**Background**

We are a start-up offering aerial mapping and flight research to universities and small survey firms. We need a small electric fixed-wing unmanned aircraft that two people can carry to a mown field, launch and recover. The first aircraft go to users this season. We expect their flights to change the shape, so money tied up in tooling is money at risk.

**Goals**

- Carry a 0.3 kg mapping camera that looks straight down at a cruise of about 19 m/s.
- Take off at 4.0 kg, camera included.
- Fly 0.12 h (about 7 minutes) on a charge, at a mean draw of 700 W from a 22.2 V pack.
- Measure airspeed at least 300 mm ahead of the nose, in undisturbed air.
- A hand on the outside must need at least 150 mm of reach to touch a turning blade, since students will handle it.
- Leave mown grass by 16 m/s on our 200 N bungee, without ramp or rail.
- Land on the same grass at 1.5 m/s of sink, with damage only to cheap wearing parts.

**Constraints**

- Volume: 20 aircraft a year.
- Cost: €8,000 to make each aircraft without its camera, and at most €4,000 of tooling before the first one.
- Size: span under 1.8 m. Taken apart, no piece is longer than 1.8 m, so that it fits an estate car.
- Camera: body 60 x 60 x 38 mm, lens below, two 3.4 mm fixing holes 72 mm apart.
- Weather: dry days only.
- Safety: the motor can be isolated from outside with every hatch shut. A short circuit in one control surface's wiring must leave the surfaces on the other side working.
- Red and green navigation lights at the wing's ends.

**Design reasoning**

## What the bungee, the grass and the clock ask for

I size the loads at 4.84 kg, which is what the design comes to with paint and cables, not at the 4.0 kg asked for.

- Launch: (200 N + 23 N of thrust) / 4.84 kg = 46 m/s², or 4.7 g. The 0.76 kg battery pushes aft with 35 N.
- Landing: ½ × 4.84 × 1.5² = 5.4 J.
- Energy: 700 W × 0.12 h = 84 Wh. A 22.2 V, 5 Ah pack holds 111 Wh.
- Lift: panels and the wing's width through the body make about 0.42 m². At 16 m/s that needs a lift coefficient of 47.5 / (157 × 0.42) = 0.72, which a wing that stands nearly level on the ground gives only with some flap. At 19 m/s it needs 0.51.

## Thrust with no blade in reach

| Option | For | Against |
|---|---|---|
| Propeller on the nose | Efficient, simple | Exposed blades, and its wash spoils the airspeed reading |
| Propeller on the tail | 23 N for about 320 W of ideal air power at 250 mm diameter | Exposed blades; it would hit the grass, as the tail rides low |
| **Fan inside the body** | Blades about 200 mm behind the intakes, clean nose | The same 23 N needs about 760 W in the jet |

The fan wins on safety and pays for it in energy. It is a bought 90 mm unit with a 1.8 kW motor, rated at 0.36 N m with a peak of 0.43 N m, and up to 35,000 rpm. Two side scoops feed it through mouths of 5,150 mm² together, 104% of its swept area. The exit has 4,300 mm². The 23 N assumes that 42% of the electrical power reaches the jet, and must be tested.

The exhaust runs 813 mm aft in an 84 mm pipe. Sintered at 0.7 mm, that pipe would weigh π × 84 × 813 × 0.7 mm³, about 150 g. Rolled from 0.125 mm PET film it weighs about 39 g with its lap, so film it is. A printed collar keeps its front end round.

## A wing inside 1.8 m, and a tail that trims it

Each wing plugs onto the body with a 16 x 15 mm carbon tube, a 6 mm incidence pin and one M4 bolt. In a 3 g pull-up a panel lifts about 51 N, centred 272 mm out. That is 13.9 N m on a section modulus of 91.5 mm³, or 152 MPa in the tube. The wing's ends turn down by 206 mm, which acts as an end plate and adds little span.

The wing sits 11.3° nose-down to the body, so the body cruises about 14° nose-up. I tilt the camera 14° to match. A level tail couldn't trim this, so the tail is fixed 10° nose-down. The battery hangs far forward and the probe's mount is brass, both for balance. I estimate a stability margin of 11% of the mean chord, to be confirmed by weighing and flight.

## Eight servos against the air

Hinge moment is dynamic pressure × area × chord × a coefficient of 0.2 to 0.5. The flap is taken at 16 m/s and 40°, the rest at 28 m/s. "Steady" is half of stall, through the linkage.

| Surface | Needs | Steady | Stall |
|---|---|---|---|
| Flap | 0.20 N m | 0.33 | 0.66 |
| Aileron | 0.10 N m | 0.23 | 0.46 |
| Elevator | 0.04 N m | 0.18 | 0.36 |
| Rudder | 0.04 N m | 0.15 | 0.29 |

Every surface turns on a 1.2 mm stainless wire. Printed holes are too coarse for a tight hinge, so the wire runs in drilled brass bushes of 1.25 mm bore; at a rudder's foot, the bronze tiller is the bearing. Flap, aileron and elevator servos lie behind doors in the lower skin. Each rudder servo is bonded inside its fin, which leaves the fin's faces bare.

## Skids instead of wheels

Wheels add mass and drag, and the bungee can drag skids. Two stand on pylons under the belly, 140 mm apart, and one sits under the tail. Each main skid has a 38 x 20 mm foam block that yields at 0.2 MPa, so the pair holds 304 N. The landing's 5.4 J takes 18 mm if the wing still lifts, or 21 mm if it doesn't, of 24 mm.

The tail's 22 x 20 mm block yields at 88 N, to spare the boom. I estimate that the boom buckles at about 215 N upward, to be tested. The launch hook is 3 mm aluminium, bonded in a keel that leads its pull into both sides of the nose.

## Twenty-five outer shapes on €4,000 of tooling

The sculpted outside has 25 different printed shapes. Moulds for laminate would have to cost under €160 a shape, and each change would scrap some. Laminate would be lighter, but the tooling limit rules it out. I sinter the shells in PA12 with 0.72 mm skins, and give every closed cell ways for the powder to leave.

The boom is long and simple, so two vacuum-formed ABS shells with a mean wall of 0.57 mm suit it. They need only open forms. Five plywood frames, a longeron and a keel stringer stiffen them.

| Pieces | Material | Process |
|---|---|---|
| Nose, centre, hatches, nozzle, intake duct, wings, tail, surfaces | PA12 | Powder sintering, paint |
| Fan outlet, collar, avionics deck | PA12 | Powder sintering |
| Boom shells, seam straps | ABS | Vacuum forming; shells painted |
| Servo doors | ABS | Laser, paint |
| Skids, tip shoes | ABS | Laser, hot bending |
| Frames, longeron, keel stringer, battery tray | Plywood | Laser |
| Tailpipe | PET | Laser, rolling, bonded lap |
| Horns, launch hook | Aluminium 6061-T6 | Laser, anodising |
| Hinge bushes, probe mount | Brass C360 | Turning; mount painted |
| Rudder tillers | Phosphor bronze | Laser, drilling, broaching |
| Hinge wires | Stainless steel 304 | Cut to length |
| Skid blocks, duct seals | Foam | Laser |
| Camera window | Acrylic | Laser |
| Servo board | FR4 | Circuit board |

Fan, speed controller, servos, battery, avionics, camera, carbon tubes, connectors and linkages are bought.

## Power that can be cut from outside

At full power the fan draws 1,800 / 22.2 = 81 A, through a 100 A fuse, an arming plug and a 120 A speed controller. The plug's loop stands out of the right side. Pulling it isolates the motor with the hatches shut.

The servos have their own 6 V, 12 A regulator, fed ahead of the main fuse. All eight stalled take about 10.5 A. The servo board splits them into four branches with a 3 A fuse each: left and right wing, left and right tail. If the 6 V rail drops under 5.5 V, the flight controller shuts the throttle.

Wing plugs mate as the panels slide on; tail plugs are mated by hand. Leads from the battery tray have service loops, so it can hang below the opening while it is wired.

## Building and opening it

1. Bond hook, probe mount and intake into the nose, and the nose to the centre shell.
2. Thread collar, frames and nozzle onto the tailpipe, add longeron and keel, slide this skeleton into the centre shell, and close the boom shells round it.
3. Fit fan, speed controller and tray through the belly.
4. Build wings and tail halves on the bench, and slide them on.

Two captive knob screws open the battery hatch, and four M3 screws the fan hatch. Worn skids are cut off and replaced.

## Check against the brief

| Target | Verdict |
|---|---|
| 0.3 kg camera, looking down at 19 m/s | Carried, tilted 14°; attitude to be tested |
| Camera's body and holes | Met: seat drawn for 60 x 60 x 38 mm, with two M3 screws 72 mm apart |
| 4.0 kg take-off | **Missed**: 4.59 kg, and about 4.84 kg with paint and cables |
| 0.12 h at 700 W | Energy met: 84 of 111 Wh; the mean draw is to be tested |
| Airspeed 300 mm ahead | Distance met: 358 mm to the tip, if the probe is bought with its static holes within 58 mm of that; how undisturbed the air is there is to be tested |
| 150 mm of reach to the blades | Met: about 200 mm from the intakes, more from the exit |
| Off the grass by 16 m/s at 200 N | Not shown: the flap angle that gives a lift coefficient of 0.72 on the skids must be worked out, then tested |
| 1.5 m/s landing | 21 of 24 mm on paper; to be tested |
| Span under 1.8 m | Met: about 1.63 m |
| Pieces under 1.8 m | Met: 1.60 m body, probe off |
| Isolation from outside | Met: arming plug |
| Short circuit leaves the other side | To be tested: each of the four branches has its own 3 A fuse, which must clear before the 6 V rail sags |
| Dry weather | Suits it; hatches have no gaskets |
| Lights | Met: red left, green right |
| €8,000 each, €4,000 tooling | Not costed; served by sintering, open forms, laser-cut flats and bought units, which suit 20 a year. Parts and forms must be priced before release |

These weak spots stay open:

- The nose-high body costs drag, which I have yet to work out against the 700 W, and holds the probe about 14° to the air at cruise, so the probe needs calibrating against pitch. Each aircraft flies level runs both ways at several speeds, with the flaps up and at 20°. Airspeed is compared with the satellite receiver's ground speed, and the corrections are set in the flight controller by pitch less the angle of climb, since only in level flight is pitch the probe's angle to the air.
- The tips stand 87 mm off the ground, so one touches at about 6.5° of bank, or 4° in a firm touchdown. It has a shoe to slide on, and a nylon screw that breaks if it digs in. Drop tests must show that tip and wing survive this; if they don't, the pylons must grow or the tips be shortened.
- It balances only with the camera, or 300 g in its place. That ballast isn't in the model yet, and must be drawn to fit the camera's screws.

## 0.84 kg too heavy at take-off

The plastic skins put the mass over target and must get lighter, but laminate needs moulds that the tooling limit rules out. Before release the buyer must choose between a take-off at 4.84 kg and money for moulds, once I have worked out whether laminate saves the whole 0.84 kg. The model still has the heavy plastic skins.

design.py (build123d, millimetres) builds the pieces and their assembly, and ends with product, the parts list, where each made piece names the folder of its shop programs. Its other words: bodies: what moves as one, the first standing still; joins: how the copies of a body hold; joints: a tree, each at 0 in the pose drawn; loops: pins that close a linkage; cables: drawn only; order: each copy with the way it comes from, and how far; show: about six seconds of the product at work; yearly: how many are made in a year; spec: the ratings, loads, sizes and flows of such a product; drives: what moves each axis; tools: tool points with their payload; balances: it walks, flies, swims or balances. Part 1 of 4:

FILE: design.py
import math
from dataclasses import dataclass
from functools import cache

from build123d import *


# ---- Body: x aft from the nose, z up from under the belly; the skids hold it SKID_DEPTH above the floor.
# Rows: x, half width, top, bottom, fullness above and below the widest line
BODY_ROWS = [
    (0, 5, 77, 67, 2.2, 2.2),
    (20, 29, 98, 59, 2.2, 2.2),
    (60, 67, 137, 44, 2.3, 2.3),
    (120, 107, 189, 27, 2.3, 2.4),
    (200, 136, 247, 11, 2.3, 2.5),
    (300, 148, 297, 2, 2.2, 2.5),
    (420, 147, 329, 11, 2.1, 2.45),
    (560, 143, 350, 43, 2.1, 2.35),
    (700, 132, 354, 80, 2.2, 2.25),
    (900, 98, 324, 111, 2.2, 2.25),
    (1100, 77, 287, 127, 2.2, 2.2),
    (1300, 70, 261, 146, 2.3, 2.3),
    (1450, 68, 253, 167, 2.6, 2.6),
    (1540, 66, 244, 181, 3.2, 3.2),
    (1600, 63, 234, 188, 4, 4),
]
LENGTH = 1600
NOSE_Z, BOOM_Z = 72, 208  # the widest line climbs from the probe's axis to the boom's parting
SKIN = 0.7
WALL = 0.8  # hoops, laps and sleeves
BOOM_SHEET, BOOM_WALL = 0.75, 0.57  # the boom's sheet, and its mean wall once it is formed
BOND = 0.1  # glue line
SCARF, LIP = 0.48, 6  # the bill's end is raked, so that its top hides the exit, and rounded
JOINT_X, BOOM_X, UPPER_END, LOWER_END = 352, 708, 1582, 1570  # bonded and filled joints between the shells
FRONT_RIM_Z, REAR_RIM_Z, HATCH_END = 32, 74, 666  # rims of the two belly hatches
SCOOP_LIP = [(62, 78), (69, 100), (81, 118), (104, 138), (140, 158), (179, 171), (217, 177)]
SCOOP_X = SCOOP_LIP[-1][0]
SCOOP_FLOOR = Plane((70, 70, 100), x_dir=(1, 0.15, 0), z_dir=(-0.15, 1, 0.22))  # the right scoop mirrors the left
PROBE_LENGTH, PROBE_D, PROBE_TIP_D = 358, 6, 2

# ---- Wing and tail. A panel's frame has its origin at the root of its trailing edge: x aft, y along the span, z up
SEAM_Y = 189
INCIDENCE, ANHEDRAL, DIHEDRAL, FIN_LEAN = -11.3, 5.3, 11.2, 15.7
WING = Pos(590, SEAM_Y, 300) * Rot(0, INCIDENCE, 0) * Rot(-ANHEDRAL, 0, 0)
SEAM = Plane(Rot(ANHEDRAL - 90, 0, 0))  # the upright root face, in the wing's frame
TIP_TOE, TIP_CANT = 7.4, 9.8
TIP = Pos(0, 612, 0) * Rot(0, 0, TIP_TOE) * Rot(TIP_CANT - 90, 0, 0)  # the tip's flat inner face, in the wing's frame: y down, z outward
TIP_CHORD, TIP_END, TIP_END_CHORD, TIP_END_RAKE, TIP_SLIM = 205, (-66, 206), 126, 3, 0.65
TIP_SOLE = Pos(*TIP_END) * Rot(0, 0, TIP_END_RAKE)  # the tip's end, from its trailing edge
TAIL_INCIDENCE = -10  # a level tail can't trim a wing at this incidence, so tail and cuffs are fixed nose-down to suit it
TAIL = Pos(1556, 81, 230) * Rot(DIHEDRAL, 0, 0) * Rot(0, TAIL_INCIDENCE, 0)
BEND, BEND_R = 90 - FIN_LEAN - DIHEDRAL, 12  # from tailplane to fin
TRAILING_EDGE = 0.9
HINGE_GAP, END_GAP = 0.5, 0.7


@dataclass(frozen=True)
class Panel:
    """A straight-tapered panel of NACA four-digit section; root and tip are (leading edge, trailing edge, thickness)."""

    span: float
    root: tuple
    tip: tuple
    camber: float = 0

    def row(self, y):
        return [a + (b - a) * y / self.span for a, b in zip(self.root, self.tip)]

    def point(self, y, t):
        """Round the section: t runs from -1 at the trailing edge below, through 0 at the nose, to 1 above."""
        front, rear, thick = self.row(y)
        s = t * t
        half = 5 * thick * (0.2969 * abs(t) - 0.126 * s - 0.3516 * s**2 + 0.2843 * s**3 - 0.1036 * s**4) + TRAILING_EDGE / 2 * s
        return Vector(front + (rear - front) * s, y, 4 * self.camber * (rear - front) * s * (1 - s) + math.copysign(half, t))

    def skin(self, x, y, side):
        front, rear, _ = self.row(y)
        return self.point(y, side * math.sqrt((x - front) / (rear - front))).Z

    def mid(self, x, y):
        return Vector(x, y, (self.skin(x, y, 1) + self.skin(x, y, -1)) / 2)

    def solid_edge(self, y, wall):
        """How far ahead of the trailing edge the room inside ends."""
        front, rear, thick = self.row(y)
        return (2 * wall + 1.2 - TRAILING_EDGE) * (rear - front) / (2.3 * thick) if wall else 0

    def section(self, y, wall=0):
        front, rear, _ = self.row(y)
        last = math.sqrt(1 - self.solid_edge(y, wall) / (rear - front))
        points = []
        for k in range(-14, 15):
            t = last * k / 14
            along = (self.point(y, t + 1e-4) - self.point(y, t - 1e-4)).normalized()
            points.append(self.point(y, t) + Vector(along.Z, 0, -along.X) * wall)
        return closed(points)

    def form(self, y0, y1, wall=0):
        return Solid.make_loft([self.section(y0, wall), self.section(y1, wall)], ruled=True)


@dataclass(frozen=True)
class Surface:
    """A hinged surface with a round nose, between two (x, y) points of its hinge line."""

    panel: Panel
    inner: tuple
    outer: tuple
    low_shroud: float = 0  # the lower shroud is cut back to this share of the nose's radius, for a long travel down

    def hinge(self, y):
        a, b = self.panel.mid(*self.inner), self.panel.mid(*self.outer)
        return a + (b - a) * ((y - a.Y) / (b.Y - a.Y))

    def radius(self, y):
        a, b = (self.panel.skin(*end, 1) - self.panel.mid(*end).Z for end in (self.inner, self.outer))
        return a + (b - a) * (y - self.inner[1]) / (self.outer[1] - self.inner[1])

    def frame(self, y):
        """On the hinge line, with y along it."""
        along = (self.hinge(y + 1) - self.hinge(y)).normalized()
        aft = along.cross(Vector(0, 0, 1)).normalized()
        return Location(Plane(self.hinge(y), x_dir=aft, z_dir=aft.cross(along)))

    def section(self, y, wall):
        centre, r = self.hinge(y), self.radius(y) - wall
        rear = self.panel.row(y)[1] - self.panel.solid_edge(y, wall)
        xs = [centre.X + (rear - centre.X) * k / 2 for k in (1, 2)]
        top, low = ([centre + (0, 0, side * r), *(Vector(x, y, self.panel.skin(x, y, side) - side * wall) for x in xs)] for side in (1, -1))
        return Wire([Edge.make_three_point_arc(low[0], centre - (r, 0, 0), top[0]), curve(top), Edge.make_line(top[-1], low[-1]), curve(low[::-1])])

    def form(self, y0, y1, wall=0):
        return Solid.make_loft([self.section(y0, wall), self.section(y1, wall)], ruled=True)

    def cove(self, y, grow):
        centre, r = self.hinge(y), self.radius(y) + HINGE_GAP
        lip = math.sqrt(2 * r * (WALL + HINGE_GAP)) - 0.09 * r  # the shroud ends where it is one wall thick
        top, low = (centre + (-d, 0, side * math.sqrt((r + grow) ** 2 - d * d)) for side, d in ((1, lip + grow), (-1, max(lip, self.low_shroud * r) + grow)))
        corners = [top, Vector(top.X, y, 40), Vector(40, y, 40), Vector(40, y, -40), Vector(low.X, y, -40), low]
        return Wire([Edge.make_three_point_arc(low, centre - (r + grow, 0, 0), top), *(Edge.make_line(a, b) for a, b in zip(corners, corners[1:]))])

    def bay(self, grow=0):
        """What the fixed panel gives up to the surface."""
        return Solid.make_loft([self.cove(self.inner[1] - END_GAP - grow, grow), self.cove(self.outer[1] + END_GAP + grow, grow)], ruled=True)


WING_PANEL = Panel(586, (-312, 0, 37.5), (-203, 0, 24.5), camber=0.02)  # lower side
TAIL_PANEL = Panel(294, (-216, 0, 19.5), (-150, -10, 17))
FIN_PANEL = Panel(206, (-140, 0, 17), (-61, 15, 8.5))
BEND_END = Pos(TAIL_PANEL.tip[1], TAIL_PANEL.span, BEND_R) * Rot(BEND, 0, 0) * Pos(0, 0, -BEND_R)  # in the tailplane's frame
FIN_WEDGE, FIN_WEDGE_X = TAIL_INCIDENCE * math.sin(math.radians(BEND)), -60  # its foot is a wedge, which stands the fin upright again
FIN = BEND_END * Pos(FIN_WEDGE_X, 0, 0) * Rot(0, 0, FIN_WEDGE) * Pos(-FIN_WEDGE_X, 0, 0)
FLAP = Surface(WING_PANEL, (-95, 49), (-98, 321), low_shroud=0.72)
AILERON = Surface(WING_PANEL, (-61, 347), (-68, 589))
ELEVATOR = Surface(TAIL_PANEL, (-41, 20), (-44.5, 277))
RUDDER = Surface(FIN_PANEL, (-38.5, 19), (-23, 188))

# ---- Fastenings
INSERT_D, INSERT_DEPTH = 4, 7  # hole for a heat-set insert M3 x 5
EAR = 3  # every M3 x 8 screw clamps this much
SMALL_PILOT, LARGE_PILOT = 1.7, 2.3  # for tapping screws 2.2 and 2.9
SLOT_PLAY = 1.6  # taken up by slots between large prints
PEG_D, PEG_LENGTH, PLAY = 4, 6, 0.3  # printed locating pegs, and the play of printed fits
END_RIB = 1

# ---- Propulsion. The fan's frame has x along the duct, from the end of the intake
THRUST_RISE, EXIT_Z = 2.5, 211
FAN_X = 401
FAN = Pos(FAN_X, 0, EXIT_Z - (LENGTH - FAN_X) * math.tan(math.radians(THRUST_RISE))) * Rot(0, -THRUST_RISE, 0)
FAN_BORE, FAN_HUB, BLADES, VANES = 90, 42, 12, 5
SEAL, SEAL_GAP, SEAT = 5, 3.5, 1.7  # the foam is squeezed by 30%
SHROUD_END, OUTLET_END = 90, 152
OUTLET_SLIDE = 4  # the outlet slides onto the shroud, so that the unit passes between its seats with both seals free
REAR_FRAME = OUTLET_END + SEAL_GAP
MOTOR_D, MOTOR_X, MOTOR_END = 36, 50, 118
BEARING_X, STACK_X, MAGNET_D = (MOTOR_X + 1, MOTOR_END - 7), (MOTOR_X + 11, MOTOR_END - 12), 19
BLADE_X, FAN_PITCH = (24, 46), 150
RAIL_Y, FAN_SCREW_X, OUTLET_SCREW_X = 56, (34, 70), 125
STRUT_X, STRUT_SIZE, STRUT_WAY = 137, (14, 5.6), (21, 8)  # half axes; the way through it passes the motor's leads with their sleeved contacts on
MOTOR_PLUG, MOTOR_CONNECTOR, MOTOR_POLES = Pos(84, 0, -70.4) * Rot(0, -90, 0), (24, 8.5, 16), 8  # under the outlet; the pitch of its three poles
MOUTH, MOUTH_SIZE = (112, 128), (20, 41)  # (y, z) and half axes: both mouths together have 104% of the fan's swept area
MOUTH_LIP = 3.5  # radius of the entry
PIPE_D, PIPE_WALL, PIPE_LENGTH, PIPE_LAP = 84, 0.125, 813, 12
PIPE_X = REAR_FRAME + SEAT + 1  # the pipe stops 1 short of the seat, so that it can't hold the boom's joint open
PIPE_SEAM, PIPE_FLAT = 12, 0.13  # the seam's lap, and the flat between the film's two half turns
PIPE_ROLLS = (PIPE_D / 2 + (PIPE_WALL + BOND) / 2, 180), (PIPE_D / 2, 180 + round(math.degrees(2 * PIPE_SEAM / PIPE_D)))  # radius, angle
PIPE_EDGE = Vector(PIPE_FLAT, -PIPE_D / 2 - PIPE_WALL - BOND)  # (y, z) of the film's outer edge
PIPE_SEAT = PIPE_D + 1  # in the collar and in the boom's frames
COLLAR_D, DUCT_D = PIPE_SEAT + 2 * WALL, FAN_BORE + 2 * WALL  # the rigid ends that enter the centre shell
FUNNEL, FUNNEL_GAP, DUCT_LAP = (5, 3), 0.5, 3.5  # length and flare of both lead-ins; clearance a side, which polyurethane sealant fills
FUNNEL_PAD = 20  # degrees
PIPE_BORE, NOZZLE_BORE = PIPE_D - 1, PIPE_D - 2 * (BOND + SKIN)
EXIT_SIZE = (58, 20)  # half width and height: 86% of the fan's swept area
CONTROLLER = Pos(375, 0, 104)  # the speed controller's face, under the duct
CONTROLLER_SCREW_Y = 38
CONTROLLER_PLUG = Location(Plane((-17, 11, -10), x_dir=(0, 1, 0), z_dir=(-1, 0, 0)))  # its XT90 inlet

# ---- Body, inside
HOOP, RIM_WIDTH = 6, 8
NOSE_HOOP, CENTRE_HOOPS, HATCH_HOOPS = 104, (478, 632), (272, 470)
JOINT_PEGS = [(0, 302), (134, 196)]  # (y, z): the top one locates, those at the sides run in slots
STUB_WINDOW = [(130, 245), (183, 244), (183, 271), (102, 280)]  # (y, z) in the joint's flanges
FRONT_OPENING, REAR_OPENING = (115, JOINT_X + 8), (JOINT_X - 8, 652)
LATCH_X, REAR_SCREW_X, FRONT_PEG_X, REAR_PEG_X, SMALL_PEG_D = 234, (372, 600), 300, 450, 3
LATCH_SEAT, LATCH_D, KNOB_D = 6, 6, 12  # the battery hatch's two captive screws: depth of their seats, ferrule and knob
PLY, THIN_PLY = 3, 1.5
BOOM_FRAME_X, BOOM_LAP = (800, 885, 985, 1100, 1240), 12  # closest where the boom is widest and its skin thinnest
FRAME_HOOP, FRAME_SPOKE = 7, 4
LONGERON_DEPTH, LONGERON_TONGUE, LONGERON_LUG = 9, 56, 2
SEAM_STRAP, SEAM_SHEET, SEAM_WALL = 14, 0.6, 0.48  # it backs each seam of the boom, half on either shell; its sheet, and its wall once formed
# The skids are wearing shoes on blocks of closed-cell foam, which yields at 0.2 MPa. Two stand on pylons under the fan hatch: they
# hold the wings level and the tips 87 off the ground, and take a touchdown of 1.5 m/s at 300 N in 20 of their stroke
SKID_X, SKID_Y, SKID_DEPTH, SKID_STROKE, SHOE, GROUND_PITCH = 392, 70, 105, 24, 1.5, 12.5
SKID_BLOCK, SKID_BLOCK_THICK, SKID_SOCKET = 38, 20, 12  # the block's length and thickness, and how deep it stands in its pylon
SKID_SOLE, SKID_WIDTH, SKID_TOE = (-24, 21), 26, (25, 40, 12)  # the shoe's flat, from the block's middle; its toe's radius, angle and end
TIP_SHOE_WIDTH, TIP_SHOE_X, TIP_SHOE_TOE = 10, -111, (20, 45, 1.5)  # the shoe under each tip: its width, where its toe starts, and that toe
TAIL_SKID_X, TAIL_SKID_DEPTH, TAIL_BLOCK = (1400, 1530), 26, (22, 20)  # its block: length and width
HOOK, HOOK_THICK, HOOK_TANG = Pos(52, 0, 35), 3, (-14, 16, 21)  # the launch hook's throat; its tang's ends and top
KEEL_WALL, KEEL_CAP, FLOOR_FLANGE = 1.6, 1.5, 7  # the hook's keel: its web and the slot's cheeks, its flange, and the width of its floor's flange
FLOOR_X, KEEL = 404, 22  # the floor that takes the landing from the pylons up to the fan frame
MOUNT_D, MOUNT_NECK, MOUNT_X = 13, 8, (-3, 12, 38)  # probe mount, of brass to weight the nose: its tip, shoulder and end
MOUNT_BOSS = MOUNT_D + 6  # the sleeve that holds it in the nose
MOUNT_BORE, MOUNT_EDGE, HOSE_BORE = 6.1, 0.5, 4.5  # the probe stands on the step between the bores
PROBE_SEAT, PROBE_SCREW_X, PROBE_SCREW_LENGTH = 34, (19, 29), 8  # the set screws also pin the mount in the nose
TRAY_Z, TRAY_X, TRAY_SCREW_X, TRAY_SCREW_Y = 118, (52, 230), (140, 210), 52
BATTERY = (122, 58, 52)  # a short pack, far forward for the balance
STRAP_X, STRAP_WIDTH = (114, 163), 20
TRAY_GUSSET_Z = 162  # the front brackets carry the pack, and hang on gussets from the scoops' roofs
BATTERY_STOP_Z, REAR_STOP_Z = (82, 102), 76
REAR_STOP_HALF, REAR_STOP_FLANGE = 9, 4  # half widths of the stop's face, and of the flange on its back
DECK_Z, DECK_X, DECK_HALF, DECK_LEG_X, DECK_LEG_Y = 144, (112, 230), 44, (122, 206), 37
BOARD, BOARD_SIZE, BOARD_HOLES, BOARD_THICK = Pos(204, 0, DECK_Z + 5), (50, 80), (42, 72), 1.6
BOARD_RADIUS, SUPPLY_PITCH = 3, 5
SOCKETS = {"supply": (-18, 0, 10.2, 5.2), "signal": (-19, 20, 15.9, 4.5), "wing": (17, 16.25, 17.4, 5.8), "tail": (6, 13.75, 12.4, 5.8)}  # x, y, length, width: XT30, JST PH, JST XH
SOCKET_HEIGHT, PLUG_GRIP = 7, 3
AUTOPILOT, AUTOPILOT_HOLES, DAMPER = Pos(153, 0, DECK_Z + 5), 30.5, 2  # standard 30.5 mm flight controller pattern
RECEIVER, RADIO_SIZE = Pos(153, 32, DECK_Z), (34, 18, 8)
AIRSPEED, AIRSPEED_SIZE = Pos(121, 0, DECK_Z), (14, 22, 9)
REGULATOR, REGULATOR_SIZE = Pos(138.5, 0, TRAY_Z + PLY), (26, 44, 12)
FEED_FUSE, FEED_FUSE_SIZE = Pos(192, 14, TRAY_Z + PLY) * Rot(0, 0, 90), (24, 12, 10)
POWER_MODULE, POWER_MODULE_SIZE = Pos(217, 0, TRAY_Z + PLY), (24, 50, 14)
XT90, XT90_POLES = (22, 11, 16), 11  # XT90 housing: across, thick, long
BATTERY_PLUG, HARNESS_PLUG = (Pos(POWER_MODULE_SIZE[0] / 2, way * POWER_MODULE_SIZE[1] / 4, POWER_MODULE_SIZE[2] / 2) * Rot(0, 90, 90) for way in (-1, 1))
SHELF_Z = 270
SATELLITE, SATELLITE_SIZE = Pos(330, 0, SHELF_Z), (36, 36, 12)
CRUISE_PITCH = 14  # the body flies this far nose-up at 19 m/s, and the camera then looks straight down
CAMERA, CAMERA_SCREW_Y = Pos(232, 0, 38.5) * Rot(0, -CRUISE_PITCH, 0), 36
WINDOW_D, WINDOW_Z, WINDOW_THICK = 44, -25, 2  # in the camera's frame
ARMING_X, SWITCH_X, PANEL_ANGLE = 324, 280, -34  # arming plug and master switch, low in the right side
ROCKER, SWITCH_WELL = (19, 12.7, 11), 7.5  # the body of a 21 x 15 snap-in rocker switch; in its well, the rocker stays 2 under the skin
FUSE, FUSE_SIZE = Pos(SCOOP_X + 1.4, 78, 80) * Rot(0, 90, 0), (44, 15, 12)  # on the right scoop's bulkhead

# ---- Wing and tail, inside
SPLIT_Y = 334  # bonded joint in each wing
SPAR, SPAR_D, SPAR_Y = (-187, 3.5), 16, (-183, 417)  # (x, z) in the wing's frame; carbon tube 16 x 15
ROOT_PIN, ROOT_PIN_D, ROOT_PIN_HALF = (-68, 4), 6, 15
ROOT_LOCK = Pos(-121, -14, -1)  # underside of the root tongue, at its bolt
ROOT_PLUG, WING_CONNECTOR, TAIL_CONNECTOR = Pos(-153, 0, 5), (18, 8.5, 9), (13, 6, 7)
PLUG_FLOAT = 0.3  # the wing's socket floats on its ledges, and is bonded while it is mated
WING_LEAD_WAY, LEAD_HOLE = (18.6, 6.4), 14.5  # a wing's and a tail's finished lead pass these with their JST XH plugs on
WING_RIBS = (70, 135, 235, 408, 490, 545)
SPLIT_PEGS = (-232, -80)
TIP_LOCK = Pos(-135, -1.5, -14) * Rot(-90, 0, 0)  # in the tip's frame: the seat of its tongue under the wing
TIP_TONGUE, TIP_REACH, TIP_CONNECTOR = 24, 25, (7, 4.5, 6)
TIP_PEGS, TIP_LEAD = [Pos(x, 0, 3.6) * Rot(90, 0, 0) for x in (-176, -92)], Pos(-158, 0, 4.5) * Rot(90, 0, 0)
TIP_RIBS, TIP_WAY = (70, 140), (0.9, 5)  # every cell opens to both ends, by ways between these heights above the flat face
LIGHT = Pos(-TIP_CHORD, 0, 2.6) * Rot(0, 0, -4) * Pos(0, 30, 0)  # in the tip's frame
TAIL_PINS = TAIL_ROD, CUFF_PEG = (-152, 8, -38), (-67, 5, -30)  # x, diameter, inner end
TAIL_FRAME_X = [(TAIL * Pos(x, 0, 0)).position.X for x, _, _ in TAIL_PINS]  # the nozzle's bulkheads, which carry them
TAIL_ROD_LENGTH, ROOT_GAP = 160, 0.3
TAIL_PLUG, TAIL_LOCK = Pos(-178, 0, 0), Pos(-100, 10, -2)  # the lock is on the underside of the cuff's tongue, at its screw
TAIL_TONGUE, TAIL_FLOOR = (12, 7, 6), 2.5  # the tongue's width, thickness and reach past the screw; the floor that is clamped to it
WASHER_D, WASHER_THICK = 9, 0.8  # ISO 7093 M3: at 0.5 N m it presses on the floor with 16 MPa
TAIL_RIBS = (46, 108, 180, 238)
JOINER_PEGS, FIN_PEGS, FIN_SCREW_X = (-132, -70), (-121, -94), -107
FIN_SPLIT = RUDDER.inner[1] - END_GAP
FIN_RIBS = (85, 145)

# ---- Drives of the surfaces
WIRE_D, WIRE_BORE, WIRE_HOLE = 1.2, 1.25, 1.5  # the hinge wires run in drilled bushes, and pass freely through printed holes
BUSH_D, BUSH_LENGTH = 2.2, 3  # the bushes are bonded with a wire through them, which sets them in line
MINI, THIN = (33, 15, 28), (27, 10, 27)  # servo cases: length, thickness, height along the output
LUG, SPLINE_D = 1.6, 4
SERVO_CONNECTOR, SERVO_GRIP = (9.6, 4.3, 15), 5  # three poles at 2.54
ARM_Y, ARM_THICK, PIN_D = 3.7, 1.6, 2  # the arm's middle plane above the case
PUSHROD, CLEVIS, CLEVIS_SLOT, CLEVIS_WIDTH = 38, 16, 9, 5  # from pin to pin; from the pin to the clevis's end
DOOR, HORN_THICK, HORN_HOLE = 0.8, 1.5, 2.03
RUDDER_ARM, RUDDER_OFFSET, RUDDER_TRAVEL = 9, 16.5, 22
RUDDER_SERVO = RUDDER.frame(RUDDER.inner[1]) * Pos(-RUDDER_OFFSET, 1.9, 0) * Rot(180, 0, 0)
BOSS_END, BOSS_D = -7.4, 6.4  # the rudder's foot, which the tiller passes through
TILLER_Y, TILLER_THICK, TILLER_WIDTH, FORK = -5, 1.5, 3.2, (-6.2, -9.4)  # the fork's slot: its root and its mouth
DRIVE_PIN, DRIVE_THREAD, ARM_FACE = 6, 2, ARM_Y - ARM_THICK / 2  # a shank screw in the tapped hole of the rudder servo's arm
RUDDER_PLUG = RUDDER_SERVO * Pos(-31, 5.6, 0) * Rot(90, 0, 0) * Rot(0, 0, 90)


@dataclass(frozen=True)
class Linkage:
    """A servo flat under a door, with arm, pushrod and horn below the skin; all axes lie along the hinge line."""

    surface: Surface
    y: float
    servo: tuple
    arm: float
    horn: float
    travel: tuple
    arm_rest: float = 0
    horn_rest: float = 0

    @property
    def hinge(self):
        return self.surface.frame(self.y)

    def horn_pin(self, down=0):
        angle = math.radians(self.horn_rest - down)
        return Vector(self.horn * math.sin(angle), 0, -self.horn * math.cos(angle))

    def floor(self, x):
        """The lower skin ahead of the hinge line, in the hinge's frame."""
        at = (self.hinge * Pos(x, 0, 0)).position
        return self.surface.panel.skin(at.X, at.Y, -1) - at.Z

    @property
    def axis(self):
        return Vector(-PUSHROD, 0, self.floor(-PUSHROD) + DOOR + 0.7 + self.servo[1] / 2)

    @property
    def case(self):
        slope = math.degrees(math.atan((self.floor(-PUSHROD + 10) - self.floor(-PUSHROD - 30)) / 40))
        return self.hinge * Pos(self.output) * Rot(0, -slope, 0) * Pos(0, -ARM_Y, 0)

    @property
    def plug(self):
        """The mouth of the servo's socket, in the door's opening beside the servo; its z points aft."""
        _, thick, height = self.servo
        return self.case * Location(Plane((-3, -height - 12.5, 3.5 - thick / 2), x_dir=(0, 1, 0), z_dir=(1, 0, 0)))

    @property
    def arm_pin(self):
        z = self.axis.Z - self.arm * math.cos(math.radians(self.arm_rest))
        return Vector(self.horn_pin().X - math.sqrt(PUSHROD**2 - (z - self.horn_pin().Z) ** 2), 0, z)

    @property
    def output(self):
        return Vector(self.arm_pin.X - self.arm * math.sin(math.radians(self.arm_rest)), 0, self.axis.Z)

    @property
    def rod(self):
        along = self.horn_pin() - self.arm_pin
        return self.hinge * Location(Plane(self.arm_pin, x_dir=along, z_dir=along.cross(Vector(0, 1, 0))))

    def servo_angle(self, down):
        reach = self.horn_pin(down) - self.output
        inside = math.acos((self.arm**2 + reach.length**2 - PUSHROD**2) / (2 * self.arm * reach.length))
        return self.arm_rest - math.degrees(math.atan2(reach.X, -reach.Z) - inside)


LINKAGES = {
    "flap": Linkage(FLAP, 190, MINI, 15, 21, (0, 40), arm_rest=28, horn_rest=20),
    "aileron": Linkage(AILERON, 462, THIN, 13, 17, (-15, 15)),
    "elevator": Linkage(ELEVATOR, 163, THIN, 13, 13.5, (-20, 20)),
}
LUG_OFFSET = 14  # the middle hinge lies this far inboard of the horn
WIRES = {"flap": (FLAP, 0, 328), "aileron": (AILERON, 335.5, 272), "elevator": (ELEVATOR, 1, 282), "rudder": (RUDDER, 4, 192)}  # surface, start, length


def curve(points, tangents=None):
    return Edge.make_spline(points, tangents, parameters=list(range(len(points))), scale=False)


def closed(points, tangents=None):
    return Wire([curve(points, tangents), Edge.make_line(points[-1], points[0])])


def block(x0, x1, y0, y1, z0, z1):
    return Solid.make_box(x1 - x0, y1 - y0, z1 - z0, Plane((x0, y0, z0)))


def steps(a, b, count):
    return [a + (b - a) * k / (count - 1) for k in range(count)]


@cache
def body_lines():
    places = [math.sqrt(row[0] + 40) for row in BODY_ROWS]
    return [Edge.make_spline([row[first : first + 3] for row in BODY_ROWS], parameters=places).geom_adaptor() for first in (1, 3)]


@cache
def body_row(x):
    """Half width, top, bottom, both fullnesses and the height of the widest line at x."""
    sizes, fullness = (line.Value(math.sqrt(x + 40)).Coord() for line in body_lines())
    s = min(x / BOOM_X, 1)
    return *sizes, *fullness[1:], NOSE_Z + (BOOM_Z - NOSE_Z) * (s + s * s - s**3)


def body_point(x, angle, wall=0):
    """On the right side of the skin, or that wall inside it; the angle runs from -90 at the keel to 90 at the spine."""
    half, top, bottom, above, below, mid = body_row(x)
    c, s = math.cos(math.radians(angle)), math.sin(math.radians(angle))
    n, high = (above, top - mid) if s > 0 else (below, mid - bottom)
    r = (abs(c) ** n + abs(s) ** n) ** (-1 / n)
    point = Vector(x, half * r * c, mid + high * r * s)
    if wall:
        out = (body_point(x, angle + 0.01) - body_point(x, angle - 0.01)).cross(Vector(1, 0, 0)).normalized()
        slope = (body_point(x + 0.5, angle) - body_point(x - 0.5, angle)).dot(out)
        point -= out * (wall * math.hypot(1, slope))
    return point


def body_y(x, z):
    half, top, bottom, above, below, mid = body_row(x)
    n, high = (above, top - mid) if z > mid else (below, mid - bottom)
    return half * (1 - abs((z - mid) / high) ** n) ** (1 / n)


def belly(x):
    return body_row(x)[2]


def on_skin(x, angle, sunk):
    """A place that far under the skin, with x aft and z outward."""
    aft = body_point(x + 0.5, angle) - body_point(x - 0.5, angle)
    out = (body_point(x, angle + 0.01) - body_point(x, angle - 0.01)).cross(aft)
    return Location(Plane(body_point(x, angle), x_dir=aft, z_dir=out)) * Pos(0, 0, -sunk)


def body_curve(x, wall=0, start=-99, end=99):
    angles = steps(start, end, 23)
    ways = [(body_point(x, a + 0.01, wall) - body_point(x, a - 0.01, wall)) * ((angles[1] - angles[0]) / 0.02) for a in (start, end)]
    return curve([body_point(x, a, wall) for a in angles], ways)


def body_section(x, wall=0):
    side = body_curve(x, wall)
    return Wire([side, Edge.make_line(side @ 1, side @ 0)])


def stations(x0, x1):
    return steps(x0, x1, max(4, round((x1 - x0) / (18 if x0 < JOINT_X else 30))))


@cache
def hull(x0, x1, wall=0):
    """The right side of the body between two stations, to a little past the middle."""
    return Solid.make_loft([body_section(x, wall) for x in stations(x0, x1)])


def fairing_point(t, f):
    """The right wing stub, which flares from the seam (f = 0) into the body (f = 1); t runs round the section."""
    height = WING_PANEL.point(0, t).Z
    seam = (WING * Pos(WING_PANEL.point(-height * math.tan(math.radians(ANHEDRAL)), t))).position
    s = t * t
    x1, z1 = seam.X - 17 * (1 - s) + 24 * s**3, seam.Z + 3 + 4.5 * t + 9 * s * (1 - s) - 3 * t**5 - 2 * s
    x2, z2 = x1 - 24 * (1 - s) ** 4 + 92 * s**4, z1 - 5 * (1 - s) ** 2 + (30 - 10 * t) * t * math.sqrt(1.01 - s**3) - 2 * s
    corner, foot = Vector(x1, body_y(x1, z1) + 3 + 3 * s**4, z1), Vector(x2, body_y(x2, z2) - 2.5 + s**4, z2)
    return seam * (1 - f) ** 2 + corner * (2 * f * (1 - f)) + foot * f**2


@cache
def fairing(wall=0):
    def inset(t, f):
        inward = (fairing_point(t + 1e-3, f) - fairing_point(t - 1e-3, f)).cross(fairing_point(t, f + 1e-3) - fairing_point(t, f - 1e-3))
        return fairing_point(t, f) + inward.normalized() * wall

    last = 0.985 if wall else 1
    rows = [[inset(last * math.sin(a) / math.sin(1.3), f) for a in steps(-1.3, 1.3, 37)] for f in steps(0, 1, 9)]
    seam, foot, core = [Vector(p.X, SEAM_Y - 1.25 * wall, p.Z) for p in rows[0]], rows[-1], [Vector(p.X, 20, p.Z) for p in rows[-1]]
    wires = [closed(points) for points in (seam, *rows[1:])]
    faces = [Face(wires[0]), *Shell.make_loft(wires).faces(), *Shell.make_loft([closed(foot), closed(core)], ruled=True).faces(), Face(closed(core))]
    return Solid(Shell(faces)).fix()


@cache
def scoop(wall=0):
    """The right air scoop, or its lining that wall further in."""
    lip = Edge.make_spline([(x, 40, z) for x, z in SCOOP_LIP])
    points = [lip @ f + (lip % f).cross(Vector(0, 1, 0)) * wall for f in steps(0, 1, 9)]
    points[-1] = Vector(SCOOP_X + 2 * wall, 40, points[-1].Z + wall / 2)
    corners = [points[-1], Vector(points[-1].X, 40, 0), Vector(points[0].X, 40, 0), points[0]]
    outline = Wire([curve(points), *(Edge.make_line(a, b) for a, b in zip(corners, corners[1:]))])
    return Solid.extrude(Face(outline), (0, 130, 0)).split(SCOOP_FLOOR.offset(-wall), keep=Keep.TOP)


def tip_line(chord, wall=0):
    """The hanging tip is flat inside, and curved outside like the wing's top."""
    share = chord / -WING_PANEL.tip[0]
    points = [WING_PANEL.point(WING_PANEL.span, t) for t in (steps(0.15, 0.95, 15) if wall else steps(0.06, 0.998, 15))]
    return [Vector(p.X * share, 0, TIP_SLIM * (p.Z * share + 0.9 * (1 + p.X / -WING_PANEL.tip[0])) - wall * (1.02 + 0.15 * (p.X / WING_PANEL.tip[0]) ** 20)) for p in points]


def tip_form(wall=0):
    """In the tip's frame: the blade down to its shoe, or the room in it."""

    def section(chord):
        line = tip_line(chord, wall)
        return Wire([curve(line), *Wire.make_polygon([line[-1], (line[-1].X, 0, wall), (line[0].X, 0, wall), line[0]], close=False).edges()])

    blade = Solid.make_loft([Pos(0, 1.2 * wall, 0) * section(TIP_CHORD), TIP_SOLE * section(TIP_END_CHORD)], ruled=True)
    inset = SHOE + BOND + 1.2 * wall
    radius = TIP_SHOE_TOE[0] + SHOE / 2 - inset
    under = block(TIP_SHOE_X - 60, 10, -inset - radius + 3, 5, -1, 20).cut(rounded_block(TIP_SHOE_X - radius, 40, -80, -inset, -2, 21, radius))
    return blade.cut(TIP_SOLE * under)


def shoulder(wall=0):
    """In the tip's frame: the wing's end, which rounds over from its top to the tip's outside; or the room in it."""

    def section(foot):
        high = 0
        for _ in range(4):
            top = (TIP * Pos(foot.X, -high, 0)).position
            high += WING_PANEL.skin(top.X, top.Y, 1) - top.Z
        high, wide = high - 0.05 - 1.1 * wall, foot.Z - 1.1 * wall
        arch = [Vector(foot.X, -high * math.cos(a), wide * math.sin(a)) for a in steps(0, math.acos(wall / high), 7)]
        corners = [(foot.X, -wall, -2), (foot.X, 0.5 - high, -2)] if wall else [(foot.X, 0, 0)]
        return Wire([curve(arch), *Wire.make_polygon([arch[-1], *corners, arch[0]], close=False).edges()])

    line = tip_line(TIP_CHORD)
    return Solid.make_loft([section(foot) for foot in (line[3:-2] if wall else line)])


def bend_form(top, wall=0):
    """In the tailplane's frame: the bend, and the fin's foot up to that height."""
    bend = Solid.revolve(Face(TAIL_PANEL.section(TAIL_PANEL.span, wall)), BEND, Axis((0, TAIL_PANEL.span, BEND_R), (1, 0, 0)))
    return [bend, Solid.make_loft([BEND_END * FIN_PANEL.section(0, wall), FIN * FIN_PANEL.section(top, wall)], ruled=True)]


# ---- Features that several pieces share
HERE = Location()
OVER = Rot(180, 0, 0)  # a screw that is driven upward
ALONG_X, ALONG_Y = Rot(0, 90, 0), Rot(-90, 0, 0)  # lay z along x or y
CUT, CLIP = Mode.SUBTRACT, Mode.INTERSECT
STANDING, HANGING = (Align.CENTER, Align.CENTER, Align.MIN), (Align.CENTER, Align.CENTER, Align.MAX)


def pin(place, d, z0, z1):
    return Solid.make_cylinder(d / 2, z1 - z0, Plane(place * Pos(0, 0, z0)))


def turned(place, profile):
    """A body of revolution about the place's z, through (radius, z) corners."""
    return place * Solid.revolve(Face(Wire.make_polygon([(r, 0, z) for r, z in profile])), 360, Axis.Z)


def peg(place, d=PEG_D, length=PEG_LENGTH, root=0.5):
    return turned(place, [(0, -root), (d / 2, -root), (d / 2, length - 0.6), (d / 2 - 0.6, length), (0, length)])


def socket(place, d, depth, lead=0.4):
    """A hole along the place's z, with a lead-in."""
    return turned(place, [(0, -1), (d / 2 + lead, -1), (d / 2 + lead, 0), (d / 2, lead), (d / 2, depth), (0, depth)])


def slot(place, d, z0, z1, centre):
    """A hole that is drawn out toward the centre and away from it."""
    axes = Plane(place * Pos(0, 0, z0))
    reach = Vector(centre) - axes.origin
    axes = Plane(axes.origin, x_dir=reach - axes.z_dir * reach.dot(axes.z_dir), z_dir=axes.z_dir)
    a, r = SLOT_PLAY / 2, d / 2
    ends = [Edge.make_three_point_arc((way * a, -way * r), (way * (a + r), 0), (way * a, way * r)) for way in (1, -1)]
    return Location(axes) * prism(Wire([*ends, *(Edge.make_line((a, y), (-a, y)) for y in (r, -r))]), (0, 0, z1 - z0))


def hole_and_slot(first, second):
    """For two pegs: the first locates, and the second only keeps the piece from turning."""
    return [socket(first, PEG_D + PLAY, 3), slot(second, PEG_D + PLAY, -1, 3, first.position)]


def peg_slot(place):
    return slot(place, SMALL_PEG_D + PLAY, -1, 4, (place.position.X, 0, 0))


def insert_hole(place, d=INSERT_D, depth=INSERT_DEPTH):
    return pin(place, d, -depth, 0.5)


def prism(outline, way):
    return Solid.extrude(Face(outline if isinstance(outline, Wire) else Wire.make_polygon(outline)), way)


def rounded_block(x0, x1, y0, y1, z0, z1, radius):
    solid = block(x0, x1, y0, y1, z0, z1)
    return solid.fillet(radius, solid.edges().filter_by(Axis.Z))


def pocket(connector, z0, z1, play=BOND):
    a, b = (size / 2 + play for size in connector[:2])
    return block(-a, a, -b, b, z0, z1)


def tongue(place, width, thick, reach, root):
    """A flat tongue that points toward -y, with a lead-in; the place is on its underside, at the screw."""
    solid = block(-width / 2, width / 2, -reach, root, 0, thick)
    return place * solid.chamfer(1, None, solid.edges().group_by(Axis.Y)[0])


def inside_hoop(x, width=HOOP, depth=8):
    return prism(Pos(-depth, 0, 0) * body_section(x, width), (2 * depth, 0, 0))


def hoop(x, thick=WALL):
    return block(x, x + thick, -40, 220, -10, 400).cut(inside_hoop(x))


def whole(half):
    """A symmetric piece from its right half."""
    with BuildPart() as piece:
        add(half)
        mirror(about=Plane.XZ)
    return piece.part


def other_hand(right):
    with BuildPart() as piece:
        mirror(right, about=Plane.XZ)
    return piece.part


def left(place, flip=False):
    """The same place on the left side; flip turns a piece over that is the same above and below."""
    plane = Plane(place)
    origin, x_dir, z_dir = (Vector(v.X, -v.Y, v.Z) for v in (plane.origin, plane.x_dir, plane.z_dir))
    return Location(Plane(origin, x_dir=x_dir, z_dir=-z_dir if flip else z_dir))


def both(*places, flip=False):
    """Left first, then right, for each place."""
    return [side for place in places for side in (left(place, flip), place)]


def arcs(points):
    return [Edge.make_three_point_arc(*points[k : k + 3]) for k in range(0, len(points) - 2, 2)]


# ---- Nose, centre and hatches
@cache
def forebody(wall=0):
    """The right side of the body ahead of the boom, with its wing stub and scoop; or the room in it."""
    return hull(4 if wall else 0, BOOM_X + 4 + 2 * wall, wall).fuse(fairing(wall)).cut(scoop(wall))


def rim_place(x, rim, inset):
    return Pos(x, body_y(x, rim) - inset, rim)


LATCH = rim_place(LATCH_X, FRONT_RIM_Z, 13) * OVER
ARMING, SWITCH = on_skin(ARMING_X, PANEL_ANGLE, 0.8), on_skin(SWITCH_X, PANEL_ANGLE, SWITCH_WELL)
TETHER = Vector(HATCH_HOOPS[0], 0, belly(HATCH_HOOPS[0]) + 9), Vector(SCOOP_X + 1, 78, 48)  # its eyes in the battery hatch and in the nose
REAR_SCREWS = [rim_place(x, REAR_RIM_Z, 13) * OVER for x in REAR_SCREW_X]
FRONT_PEG, REAR_PEG = rim_place(FRONT_PEG_X, FRONT_RIM_Z, 4.5), rim_place(REAR_PEG_X, REAR_RIM_Z, 4.5)
TRAY_SCREWS = [Pos(x, TRAY_SCREW_Y, TRAY_Z + PLY) * OVER for x in TRAY_SCREW_X]
FAN_SCREW_XS = (*FAN_SCREW_X, OUTLET_SCREW_X)
FAN_SCREWS = [FAN * Pos(x, RAIL_Y, 0) * OVER for x in FAN_SCREW_XS]
PROBE_SCREWS = [Pos(x, 0, NOSE_Z - PROBE_D / 2) * OVER for x in PROBE_SCREW_X]
CAMERA_SCREW, CONTROLLER_SCREW = CAMERA * Pos(0, CAMERA_SCREW_Y, 0), CONTROLLER * Pos(0, CONTROLLER_SCREW_Y, 0) * OVER
PROBE_AXIS = Pos(0, 0, NOSE_Z) * ALONG_X
SPAR_AXIS = Pos(SPAR[0], 0, SPAR[1]) * ALONG_Y
ROOT_PIN_AXIS = Pos(ROOT_PIN[0], 0, ROOT_PIN[1]) * ALONG_Y


def hatch_rim(rim, opening, screws, side):
    """The flange round a hatch's opening, above the rim (side 1) or below it, with a boss for each screw."""
    edge = [Vector(x, body_y(x, rim) - RIM_WIDTH, rim - 5) for x in steps(*opening, 14)]
    corners = [edge[-1], Vector(edge[-1].X, -30, rim - 5), Vector(edge[0].X, -30, rim - 5), edge[0]]
    hole = prism(Wire([curve(edge), *(Edge.make_line(a, b) for a, b in zip(corners, corners[1:]))]), (0, 0, 10))
    bosses = [Pos(place.position) * rounded_block(-5, 5, -5, 30, *((-1, INSERT_DEPTH + 1) if side > 0 else (-25, 1)), 4.9) for place in screws]
    return [block(0, BOOM_X, -20, 200, rim - END_RIB, rim + END_RIB).cut(hole), *bosses]


def joint_flange(x):
    """Where nose and centre are bonded: a hoop with a tie under the hump, a rim round the stub, and pads for the pegs."""
    pads = [pin(Pos(x, y, z) * ALONG_X, 15, 0, END_RIB) for y, z in JOINT_PEGS]
    opening = inside_hoop(JOINT_X).cut(block(0, LENGTH, -50, 200, SHELF_Z - 10, SHELF_Z))
    window = prism([(JOINT_X - 5, y, z) for y, z in STUB_WINDOW], (10, 0, 0))
    return [block(x, x + END_RIB, -40, 220, -10, 400).cut(opening, window.fillet(5, window.edges().filter_by(Axis.X))), *pads]


def mouth(x, grow):
    return Wire([Edge.make_ellipse(MOUTH_SIZE[1] + grow, MOUTH_SIZE[0] + grow, Plane((x, *MOUTH), x_dir=(0, 0, 1), z_dir=(1, 0, 0)))])


def switch_panel():
    """A flat seat for the arming socket and a well for the master switch, on a web that ties them to the joint's flange."""
    with BuildPart() as panel:
        add([ARMING * pocket(XT90, -1.5, 5, 3), ARMING * pocket(XT90, -7, 0, 1.5), SWITCH * pocket(ROCKER, -1.5, SWITCH_WELL + 4, 3.5)])
        add(ARMING * block(SWITCH_X - ARMING_X + 13, JOINT_X - 0.8 - ARMING_X, -0.5, 0.5, -7, 5))
        add(hull(SWITCH_X - 30, JOINT_X + 4, SKIN / 2), mode=CLIP)
    return panel.part


def hook_seat():
    """A flanged keel, solid under the probe's boss and round the hook's slot, that ends on a flanged floor in the first hoop.
    It takes the launch into both sides of the nose, and the battery tray passes over it"""
    _, rear, top = HOOK_TANG
    x, z = HOOK.position.X, HOOK.position.Z + top
    back, cap, end, boss = x + rear + 2, z + KEEL_CAP, NOSE_HOOP + WALL, NOSE_Z - MOUNT_BOSS / 2 + 1
    side = [(0, 0), (back, 0), (back, z), (end, z), (end, cap), (x, cap), (MOUNT_X[2] - 3, boss), (0, boss)]
    keel = [prism([(u, -10, v) for u, v in side], (0, 10 + HOOK_THICK / 2 + KEEL_WALL, 0)), block(x, end, -10, KEEL_WALL / 2, 0, z)]
    floor = [block(NOSE_HOOP, end, -10, 220, 0, z), block(NOSE_HOOP - FLOOR_FLANGE / 2, NOSE_HOOP + FLOOR_FLANGE / 2, -10, 220, z - WALL, z)]
    return keel + floor


def tray_gusset():
    """From the tip of the front bracket up the scoop's floor and over the edge of its roof"""
    y, z = TRAY_SCREW_Y - 4, TRAY_Z + PLY + INSERT_DEPTH + 0.5
    side = [(y, z), (y + 16, TRAY_GUSSET_Z), (y + 32, TRAY_GUSSET_Z - 6), (y + 32, z)]
    return prism([(TRAY_SCREW_X[0] - WALL / 2, u, v) for u, v in side], (WALL, 0, 0))


def stub_windows(*bays):
    """In the stub's root rib, which the wing covers."""
    return [WING * window for window in rib_windows(WING_PANEL, 0, bays, 5)]

def make_nose_shell():
    with BuildPart() as room:
        add(forebody(SKIN + 0.02))
        add(block(-5, JOINT_X + 2, -5, 220, FRONT_RIM_Z - 0.5, 400), mode=CLIP)
        add(pin(PROBE_AXIS, MOUNT_BOSS, -5, MOUNT_X[2] - 2), mode=CUT)  # boss for the probe mount
        add(hoop(NOSE_HOOP), mode=CUT)
        add(block(SCOOP_X + 0.2, SCOOP_X + 1.4, -40, 220, 0, 400).cut(inside_hoop(SCOOP_X).cut(block(0, LENGTH, 70, 200, 0, 186))), mode=CUT)
        add(joint_flange(JOINT_X - END_RIB), mode=CUT)
        add(block(JOINT_X - 44, JOINT_X, -10, 20, SHELF_Z - 1.5, SHELF_Z), mode=CUT)  # shelf for the satellite receiver
        add([Pos(place.position) * rounded_block(-5.5, 5.5, -5.5, 45, 0, INSERT_DEPTH + 1, 4) for place in TRAY_SCREWS] + [tray_gusset()], mode=CUT)
        add(hatch_rim(FRONT_RIM_Z, FRONT_OPENING, [LATCH], 1) + hook_seat(), mode=CUT)
        add([block(TRAY_X[0] - 1.7, TRAY_X[0] - 0.2, -10, BATTERY[1] / 2, *BATTERY_STOP_Z), block(0, TRAY_X[0] - 1, 19.2, 20.8, *BATTERY_STOP_Z)], mode=CUT)  # stop for the battery
        add(prism(mouth(SCOOP_X, MOUTH_LIP + 0.8), (MOUTH_LIP, 0, 0)), mode=CUT)
    with BuildPart() as shell:
        add(forebody())
        add(block(-5, JOINT_X, 0, 220, FRONT_RIM_Z, 400), mode=CLIP)
        add(room.part, mode=CUT)
        lip = [mouth(SCOOP_X + MOUTH_LIP * (1 - math.cos(a)) - 0.3, MOUTH_LIP * (1 - math.sin(a))) for a in steps(0.2, 1.75, 6)]
        add(Solid.make_loft(lip), mode=CUT)
        add([pin(PROBE_AXIS, MOUNT_NECK + 2 * BOND, -1, MOUNT_X[2]), pin(PROBE_AXIS, MOUNT_D + 2 * BOND, MOUNT_X[1], MOUNT_X[2])], mode=CUT)
        add([pin(place, 3.3, 0, 30) for place in PROBE_SCREWS], mode=CUT)
        add([HOOK * block(HOOK_TANG[0] - BOND, HOOK_TANG[1] + BOND, -5, HOOK_THICK / 2 + BOND, -20, HOOK_TANG[2] + BOND), pin(Pos(TETHER[1]) * ALONG_X, 3, -0.9, 2)], mode=CUT)
        add([*(insert_hole(place) for place in (LATCH, *TRAY_SCREWS)), peg_slot(FRONT_PEG), *stub_windows((0.05, 0.19))], mode=CUT)
    with BuildPart() as nose:
        add(whole(shell.part))
        add(switch_panel())
        add([ARMING * pocket(XT90, 0, 5, 1.5), ARMING * pocket(XT90, -8, 1), SWITCH * pocket(ROCKER, 0, SWITCH_WELL + 4, 2.5), SWITCH * pocket(ROCKER, -ROCKER[2], 1)], mode=CUT)
        add([peg(Pos(JOINT_X, y, z) * ALONG_X) for y, z in (*JOINT_PEGS, (-JOINT_PEGS[1][0], JOINT_PEGS[1][1]))])
    return nose.part


def fan_frame(x, top, *more):
    """A bulkhead square to the duct: hoop, ring, the flanged band that takes the rail, a post, and all above top."""
    keep = [FAN * pin(ALONG_X, FAN_BORE + 18, x - 20, x + 20), FAN * block(x - 20, x + 20, 0, 200, -1, 11), FAN * block(x - 20, x + 20, -20, 7, 0, 250), block(0, LENGTH, -50, 220, top, 400)]
    windows = inside_hoop((FAN * Pos(x, 0, 0)).position.X, HOOP + 2, 12).cut(*keep, *more)
    plate = (FAN * block(x, x + END_RIB, -20, 220, -150, 250)).cut(windows, FAN * pin(ALONG_X, FAN_BORE + 8, x - 5, x + 5))
    return [plate, FAN * block(x - 2.5, x + END_RIB + 2.5, RAIL_Y + 4, 220, 4.5, 4.5 + WALL)]


def funnel(place, d, lap):
    """A socket along the place's z for a duct's end of that diameter, with a flared mouth and clearance all round.
    Three pads centre the end, which flexes between them if it is oversize."""
    (length, flare), r = FUNNEL, d / 2 + FUNNEL_GAP
    wall = turned(place, [(r, 0), (r, lap), (r + flare, lap + length), (r + flare + 1, lap + length), (r + WALL, lap - 0.3), (r + WALL, 0)])
    ramp = Face(Wire.make_polygon([(x, 0, z) for x, z in ((d / 2 + BOND, 0), (d / 2 + BOND, lap - 1), (r + 1, lap + 1.2), (r + 0.4, lap - 1), (r + 0.4, 0))]))
    return [wall, *(place * Rot(0, 0, 120 * k - FUNNEL_PAD / 2) * Solid.revolve(ramp, FUNNEL_PAD, Axis.Z) for k in range(3))]


def crown(x):
    """The longeron's upper edge, under the boom's skin."""
    return body_point(x, 90, BOOM_WALL + BOND).Z


def keel_line(x):
    """The keel stringer's lower edge, on the boom's skin."""
    return body_point(x, -90, BOOM_WALL + BOND).Z


TONGUE = Pos(BOOM_X + BOOM_LAP + 1, 0, crown(BOOM_X + BOOM_LAP) - 2.2) * Rot(0, -THRUST_RISE, 0)  # the root of the longeron's tongue, which lies along the duct


def make_centre_shell():
    with BuildPart() as room:
        add(forebody(SKIN + 0.02))
        add(block(JOINT_X - 2, BOOM_X - 2, -5, 220, REAR_RIM_Z - 0.5, 400), mode=CLIP)
        add(joint_flange(JOINT_X) + [hoop(x) for x in CENTRE_HOOPS], mode=CUT)
        edge = [(104, 60), (118, 160), (140, 235)]
        leg = prism([(FLOOR_X - 20, y, z) for y, z in (*edge, (200, 235), (200, 60))], (40, 0, 0))  # it stands on the hatch's floor
        add(fan_frame(-END_RIB, 254, leg) + fan_frame(REAR_FRAME, 390), mode=CUT)
        add(prism([(FLOOR_X - 8, y + across, z) for across, line in ((-0.3, edge), (0.6, edge[::-1])) for y, z in line], (10, 0, 0)), mode=CUT)  # flange on the leg
        for x, way, top in ((-END_RIB / 2, -1, 130), (REAR_FRAME + END_RIB / 2, 1, 175)):
            add(FAN * prism([(x + way * depth, -10, z) for depth, z in ((0, 53), (5, 65), (5, top - 30), (0, top))], (0, 10.5, 0)), mode=CUT)  # rib on the post
        add(funnel(FAN * Pos(-SEAT, 0, 0) * ALONG_X * OVER, DUCT_D, DUCT_LAP) + funnel(FAN * Pos(REAR_FRAME + SEAT, 0, 0) * ALONG_X, COLLAR_D, PIPE_LAP - 2), mode=CUT)
        add([FAN * pin(ALONG_X, FAN_BORE + 14, x, x + SEAT).cut(pin(ALONG_X, bore, -5, 300)) for x, bore in ((-SEAT, DUCT_D + 2 * FUNNEL_GAP), (REAR_FRAME, PIPE_BORE))], mode=CUT)  # seats for the seals
        gaps = zip((2, *(x + 4 for x in FAN_SCREW_XS)), (*(x - 4 for x in FAN_SCREW_XS), REAR_FRAME - 2))
        add(FAN * block(-1, REAR_FRAME + 0.5, RAIL_Y - 4, RAIL_Y + 6, 0, 9).cut(*(block(a, b, RAIL_Y - 6, RAIL_Y + 4.5, 2, 10) for a, b in gaps)), mode=CUT)  # fan rail
        add([WING * pin(SPAR_AXIS, SPAR_D + PLAY + 2 * WALL, -200, 5), WING * block(SPAR[0] - 14, SPAR[0], -200, 5, SPAR[1] - 0.5, SPAR[1] + 0.5)], mode=CUT)  # spar sleeve, tied to the frame
        add([WING * pin(ROOT_PIN_AXIS, ROOT_PIN_D + 5, -ROOT_PIN_HALF - 3, 5), WING * ROOT_PLUG * ALONG_Y * pocket(WING_CONNECTOR, -10.2, 5, 1.4)], mode=CUT)
        add([WING * ROOT_LOCK * block(-11.5, 11.5, -10.7, 20, -2, 13.5), WING * pin(ROOT_LOCK, 11, -25, 0)], mode=CUT)
        add(hatch_rim(REAR_RIM_Z, REAR_OPENING, REAR_SCREWS, 1), mode=CUT)
    with BuildPart() as shell:
        add(forebody())
        add(block(JOINT_X, BOOM_X, 0, 220, 0, 400).cut(block(0, HATCH_END + PLAY, -5, 230, -5, REAR_RIM_Z)), mode=CLIP)
        add(hull(BOOM_X - 1, BOOM_X + BOOM_LAP, BOOM_WALL + BOND).split(Plane.ZX, keep=Keep.TOP))  # lap for the boom
        add(room.part, mode=CUT)
        add(hull(BOOM_X - 3, BOOM_X + BOOM_LAP + 2, BOOM_WALL + BOND + WALL + 0.1), mode=CUT)
        add(hole_and_slot(*(Pos(JOINT_X, y, z) * ALONG_X for y, z in JOINT_PEGS)), mode=CUT)
        add(WING * socket(SPAR_AXIS * OVER, SPAR_D + PLAY, 0.5 - SPAR_Y[0], 0.8), mode=CUT)
        add(WING * socket(ROOT_PIN_AXIS * OVER, ROOT_PIN_D + 0.2, ROOT_PIN_HALF + 1, 0.8), mode=CUT)
        add([WING * ROOT_LOCK * block(-10.3, 10.3, -9.5, 20, 0, 12.3), WING * pin(ROOT_LOCK, 4.5, -7, 1), WING * pin(ROOT_LOCK, 8, -30, -6)], mode=CUT)
        add([WING * ROOT_PLUG * ALONG_Y * way for way in (pocket(WING_CONNECTOR, -WING_CONNECTOR[2], 5, PLUG_FLOAT), pocket(WING_LEAD_WAY, -12, 0, 0))], mode=CUT)
        sheath = [block(-LONGERON_TONGUE - 1.5, -1.2, 0, PLY / 2 + 1, -LONGERON_DEPTH - 1, 12), block(CENTRE_HOOPS[1] - TONGUE.position.X, -LONGERON_TONGUE, 0, WALL / 2, -2, 12)]
        add([(TONGUE * part).intersect(hull(CENTRE_HOOPS[1] - 10, BOOM_X + BOOM_LAP + 10, BOOM_WALL + 0.25)).solid() for part in sheath])  # for the longeron's tongue
        add(TONGUE * block(-LONGERON_TONGUE - 0.5, 0, -1, PLY / 2 + 0.15, -LONGERON_DEPTH - 0.15, 0.15), mode=CUT)
        add([*(insert_hole(place) for place in REAR_SCREWS + FAN_SCREWS), peg_slot(REAR_PEG), *stub_windows((0.26, 0.35), (0.67, 0.75))], mode=CUT)
    return whole(shell.part)


def hatch(x0, x1, rim, opening, pegged, extras, screws=(), leg=None):
    with BuildPart() as room:
        add(forebody(SKIN + 0.02))
        add(block(x0 - 1, x1 + 1, -5, 200, -5, rim + 0.5), mode=CLIP)
        if leg:
            add(leg(WALL))
        add(hatch_rim(rim, opening, screws, -1), mode=CUT)
        add(hoop(JOINT_X - END_RIB, 2 * END_RIB), mode=CUT)
        add(extras, mode=CUT)
    with BuildPart() as dish:
        add(forebody())
        add(block(x0, x1, 0, 200, -5, rim), mode=CLIP)
        if leg:
            add(leg(0))
        add(room.part, mode=CUT)
        add(peg(pegged, SMALL_PEG_D, 3))
        for place in screws:
            add([slot(place, 3.6, -1, 4, ((x0 + x1) / 2, 0, 0)), pin(place, 7.8, EAR, 30)], mode=CUT)
    return dish.part


def make_battery_hatch():
    """The camera sits on the rim of its window's well. A frame ties the well to both latches, and a keel to the hoop and to the front rim.
    The pack's rear stop stands on the keel and takes the launch; the flange on its back forks onto the well"""
    stop, lens, well = TRAY_X[0] + BATTERY[0] + 1, CAMERA.position.X, WINDOW_D + 2 * BOND
    toe, low = FRONT_OPENING[0] - 2, FRONT_RIM_Z - END_RIB / 2
    heel, crest = (lens - 40, 29), (stop + 3, REAR_STOP_Z)
    keel = [(toe, 0), (HATCH_HOOPS[0] + 4, 0), (HATCH_HOOPS[0] + 4, TETHER[0].Z + 4), (lens + 26, 26), (lens - 19, 26), heel, crest, (stop, REAR_STOP_Z), (stop, low), (toe, low)]
    back = [heel, crest, *((x - WALL, z) for x, z in (crest, heel))]
    fork = [(heel[0] - WALL, -10), (heel[0] - WALL, REAR_STOP_FLANGE), (lens - 8, WINDOW_D / 2 - 2), (lens - 8, -10)]
    with BuildPart() as cradle:
        add([pin(CAMERA, well + 2 * WALL, -45, 0), pin(CAMERA_SCREW, 8, -45, 0), CAMERA * block(-0.4, 0.4, 0, LATCH.position.Y, -45, -7)])
        add([prism([(x, -10, z) for x, z in keel], (0, 10.6, 0)), block(stop, stop + 1.2, -10, REAR_STOP_HALF, 0, REAR_STOP_Z)])
        add([prism([(x, -10, z) for x, z in back], (0, 10 + REAR_STOP_FLANGE, 0)), prism([(x, y, heel[1]) for x, y in fork], (0, 0, -WALL))])
        add(hull(toe - 10, HATCH_HOOPS[0] + 20, SKIN / 2), mode=CLIP)
        split(bisect_by=Plane.ZX)
    with BuildPart() as half:
        add(hatch(90, JOINT_X - 0.2, FRONT_RIM_Z, FRONT_OPENING, FRONT_PEG, [hoop(HATCH_HOOPS[0]), pin(LATCH, KNOB_D + 3, -1, 25)]))
        add(cradle.part)
        ledge = WINDOW_Z + WINDOW_THICK
        add([pin(CAMERA, well, -50, ledge), pin(CAMERA, WINDOW_D - 5, ledge, 0), pin(CAMERA, well, ledge + 1, 1), insert_hole(CAMERA_SCREW)], mode=CUT)
        add([pin(LATCH, LATCH_D, -1, LATCH_SEAT), pin(LATCH, KNOB_D + 1, LATCH_SEAT, 30), pin(Pos(TETHER[0]) * ALONG_Y, 3, -2, 2)], mode=CUT)
    return whole(half.part)


def skid_place():
    """The right skid's sole under the middle of its block, with x along the ground; the shoe's toe is the lowest point."""
    pitch = math.radians(GROUND_PITCH)
    toe = -SKID_SOLE[0] * math.sin(pitch) + (SKID_TOE[0] + SHOE / 2) * (1 - math.cos(pitch))
    return Pos(SKID_X, SKID_Y, toe - SKID_DEPTH) * Rot(0, -GROUND_PITCH, 0)


SKID = skid_place()


def block_outline(grow, low, high):
    """(x, z) round a skid's block, which is upright in the body, between two heights above its shoe."""
    pitch, half = math.radians(GROUND_PITCH), SKID_BLOCK / 2 + grow
    corners = (-half, low), (half, low), (half, high), (-half, high)
    return [(SKID_X + x, SKID.position.Z + x * math.tan(pitch) + (SHOE + BOND + z) / math.cos(pitch)) for x, z in corners]
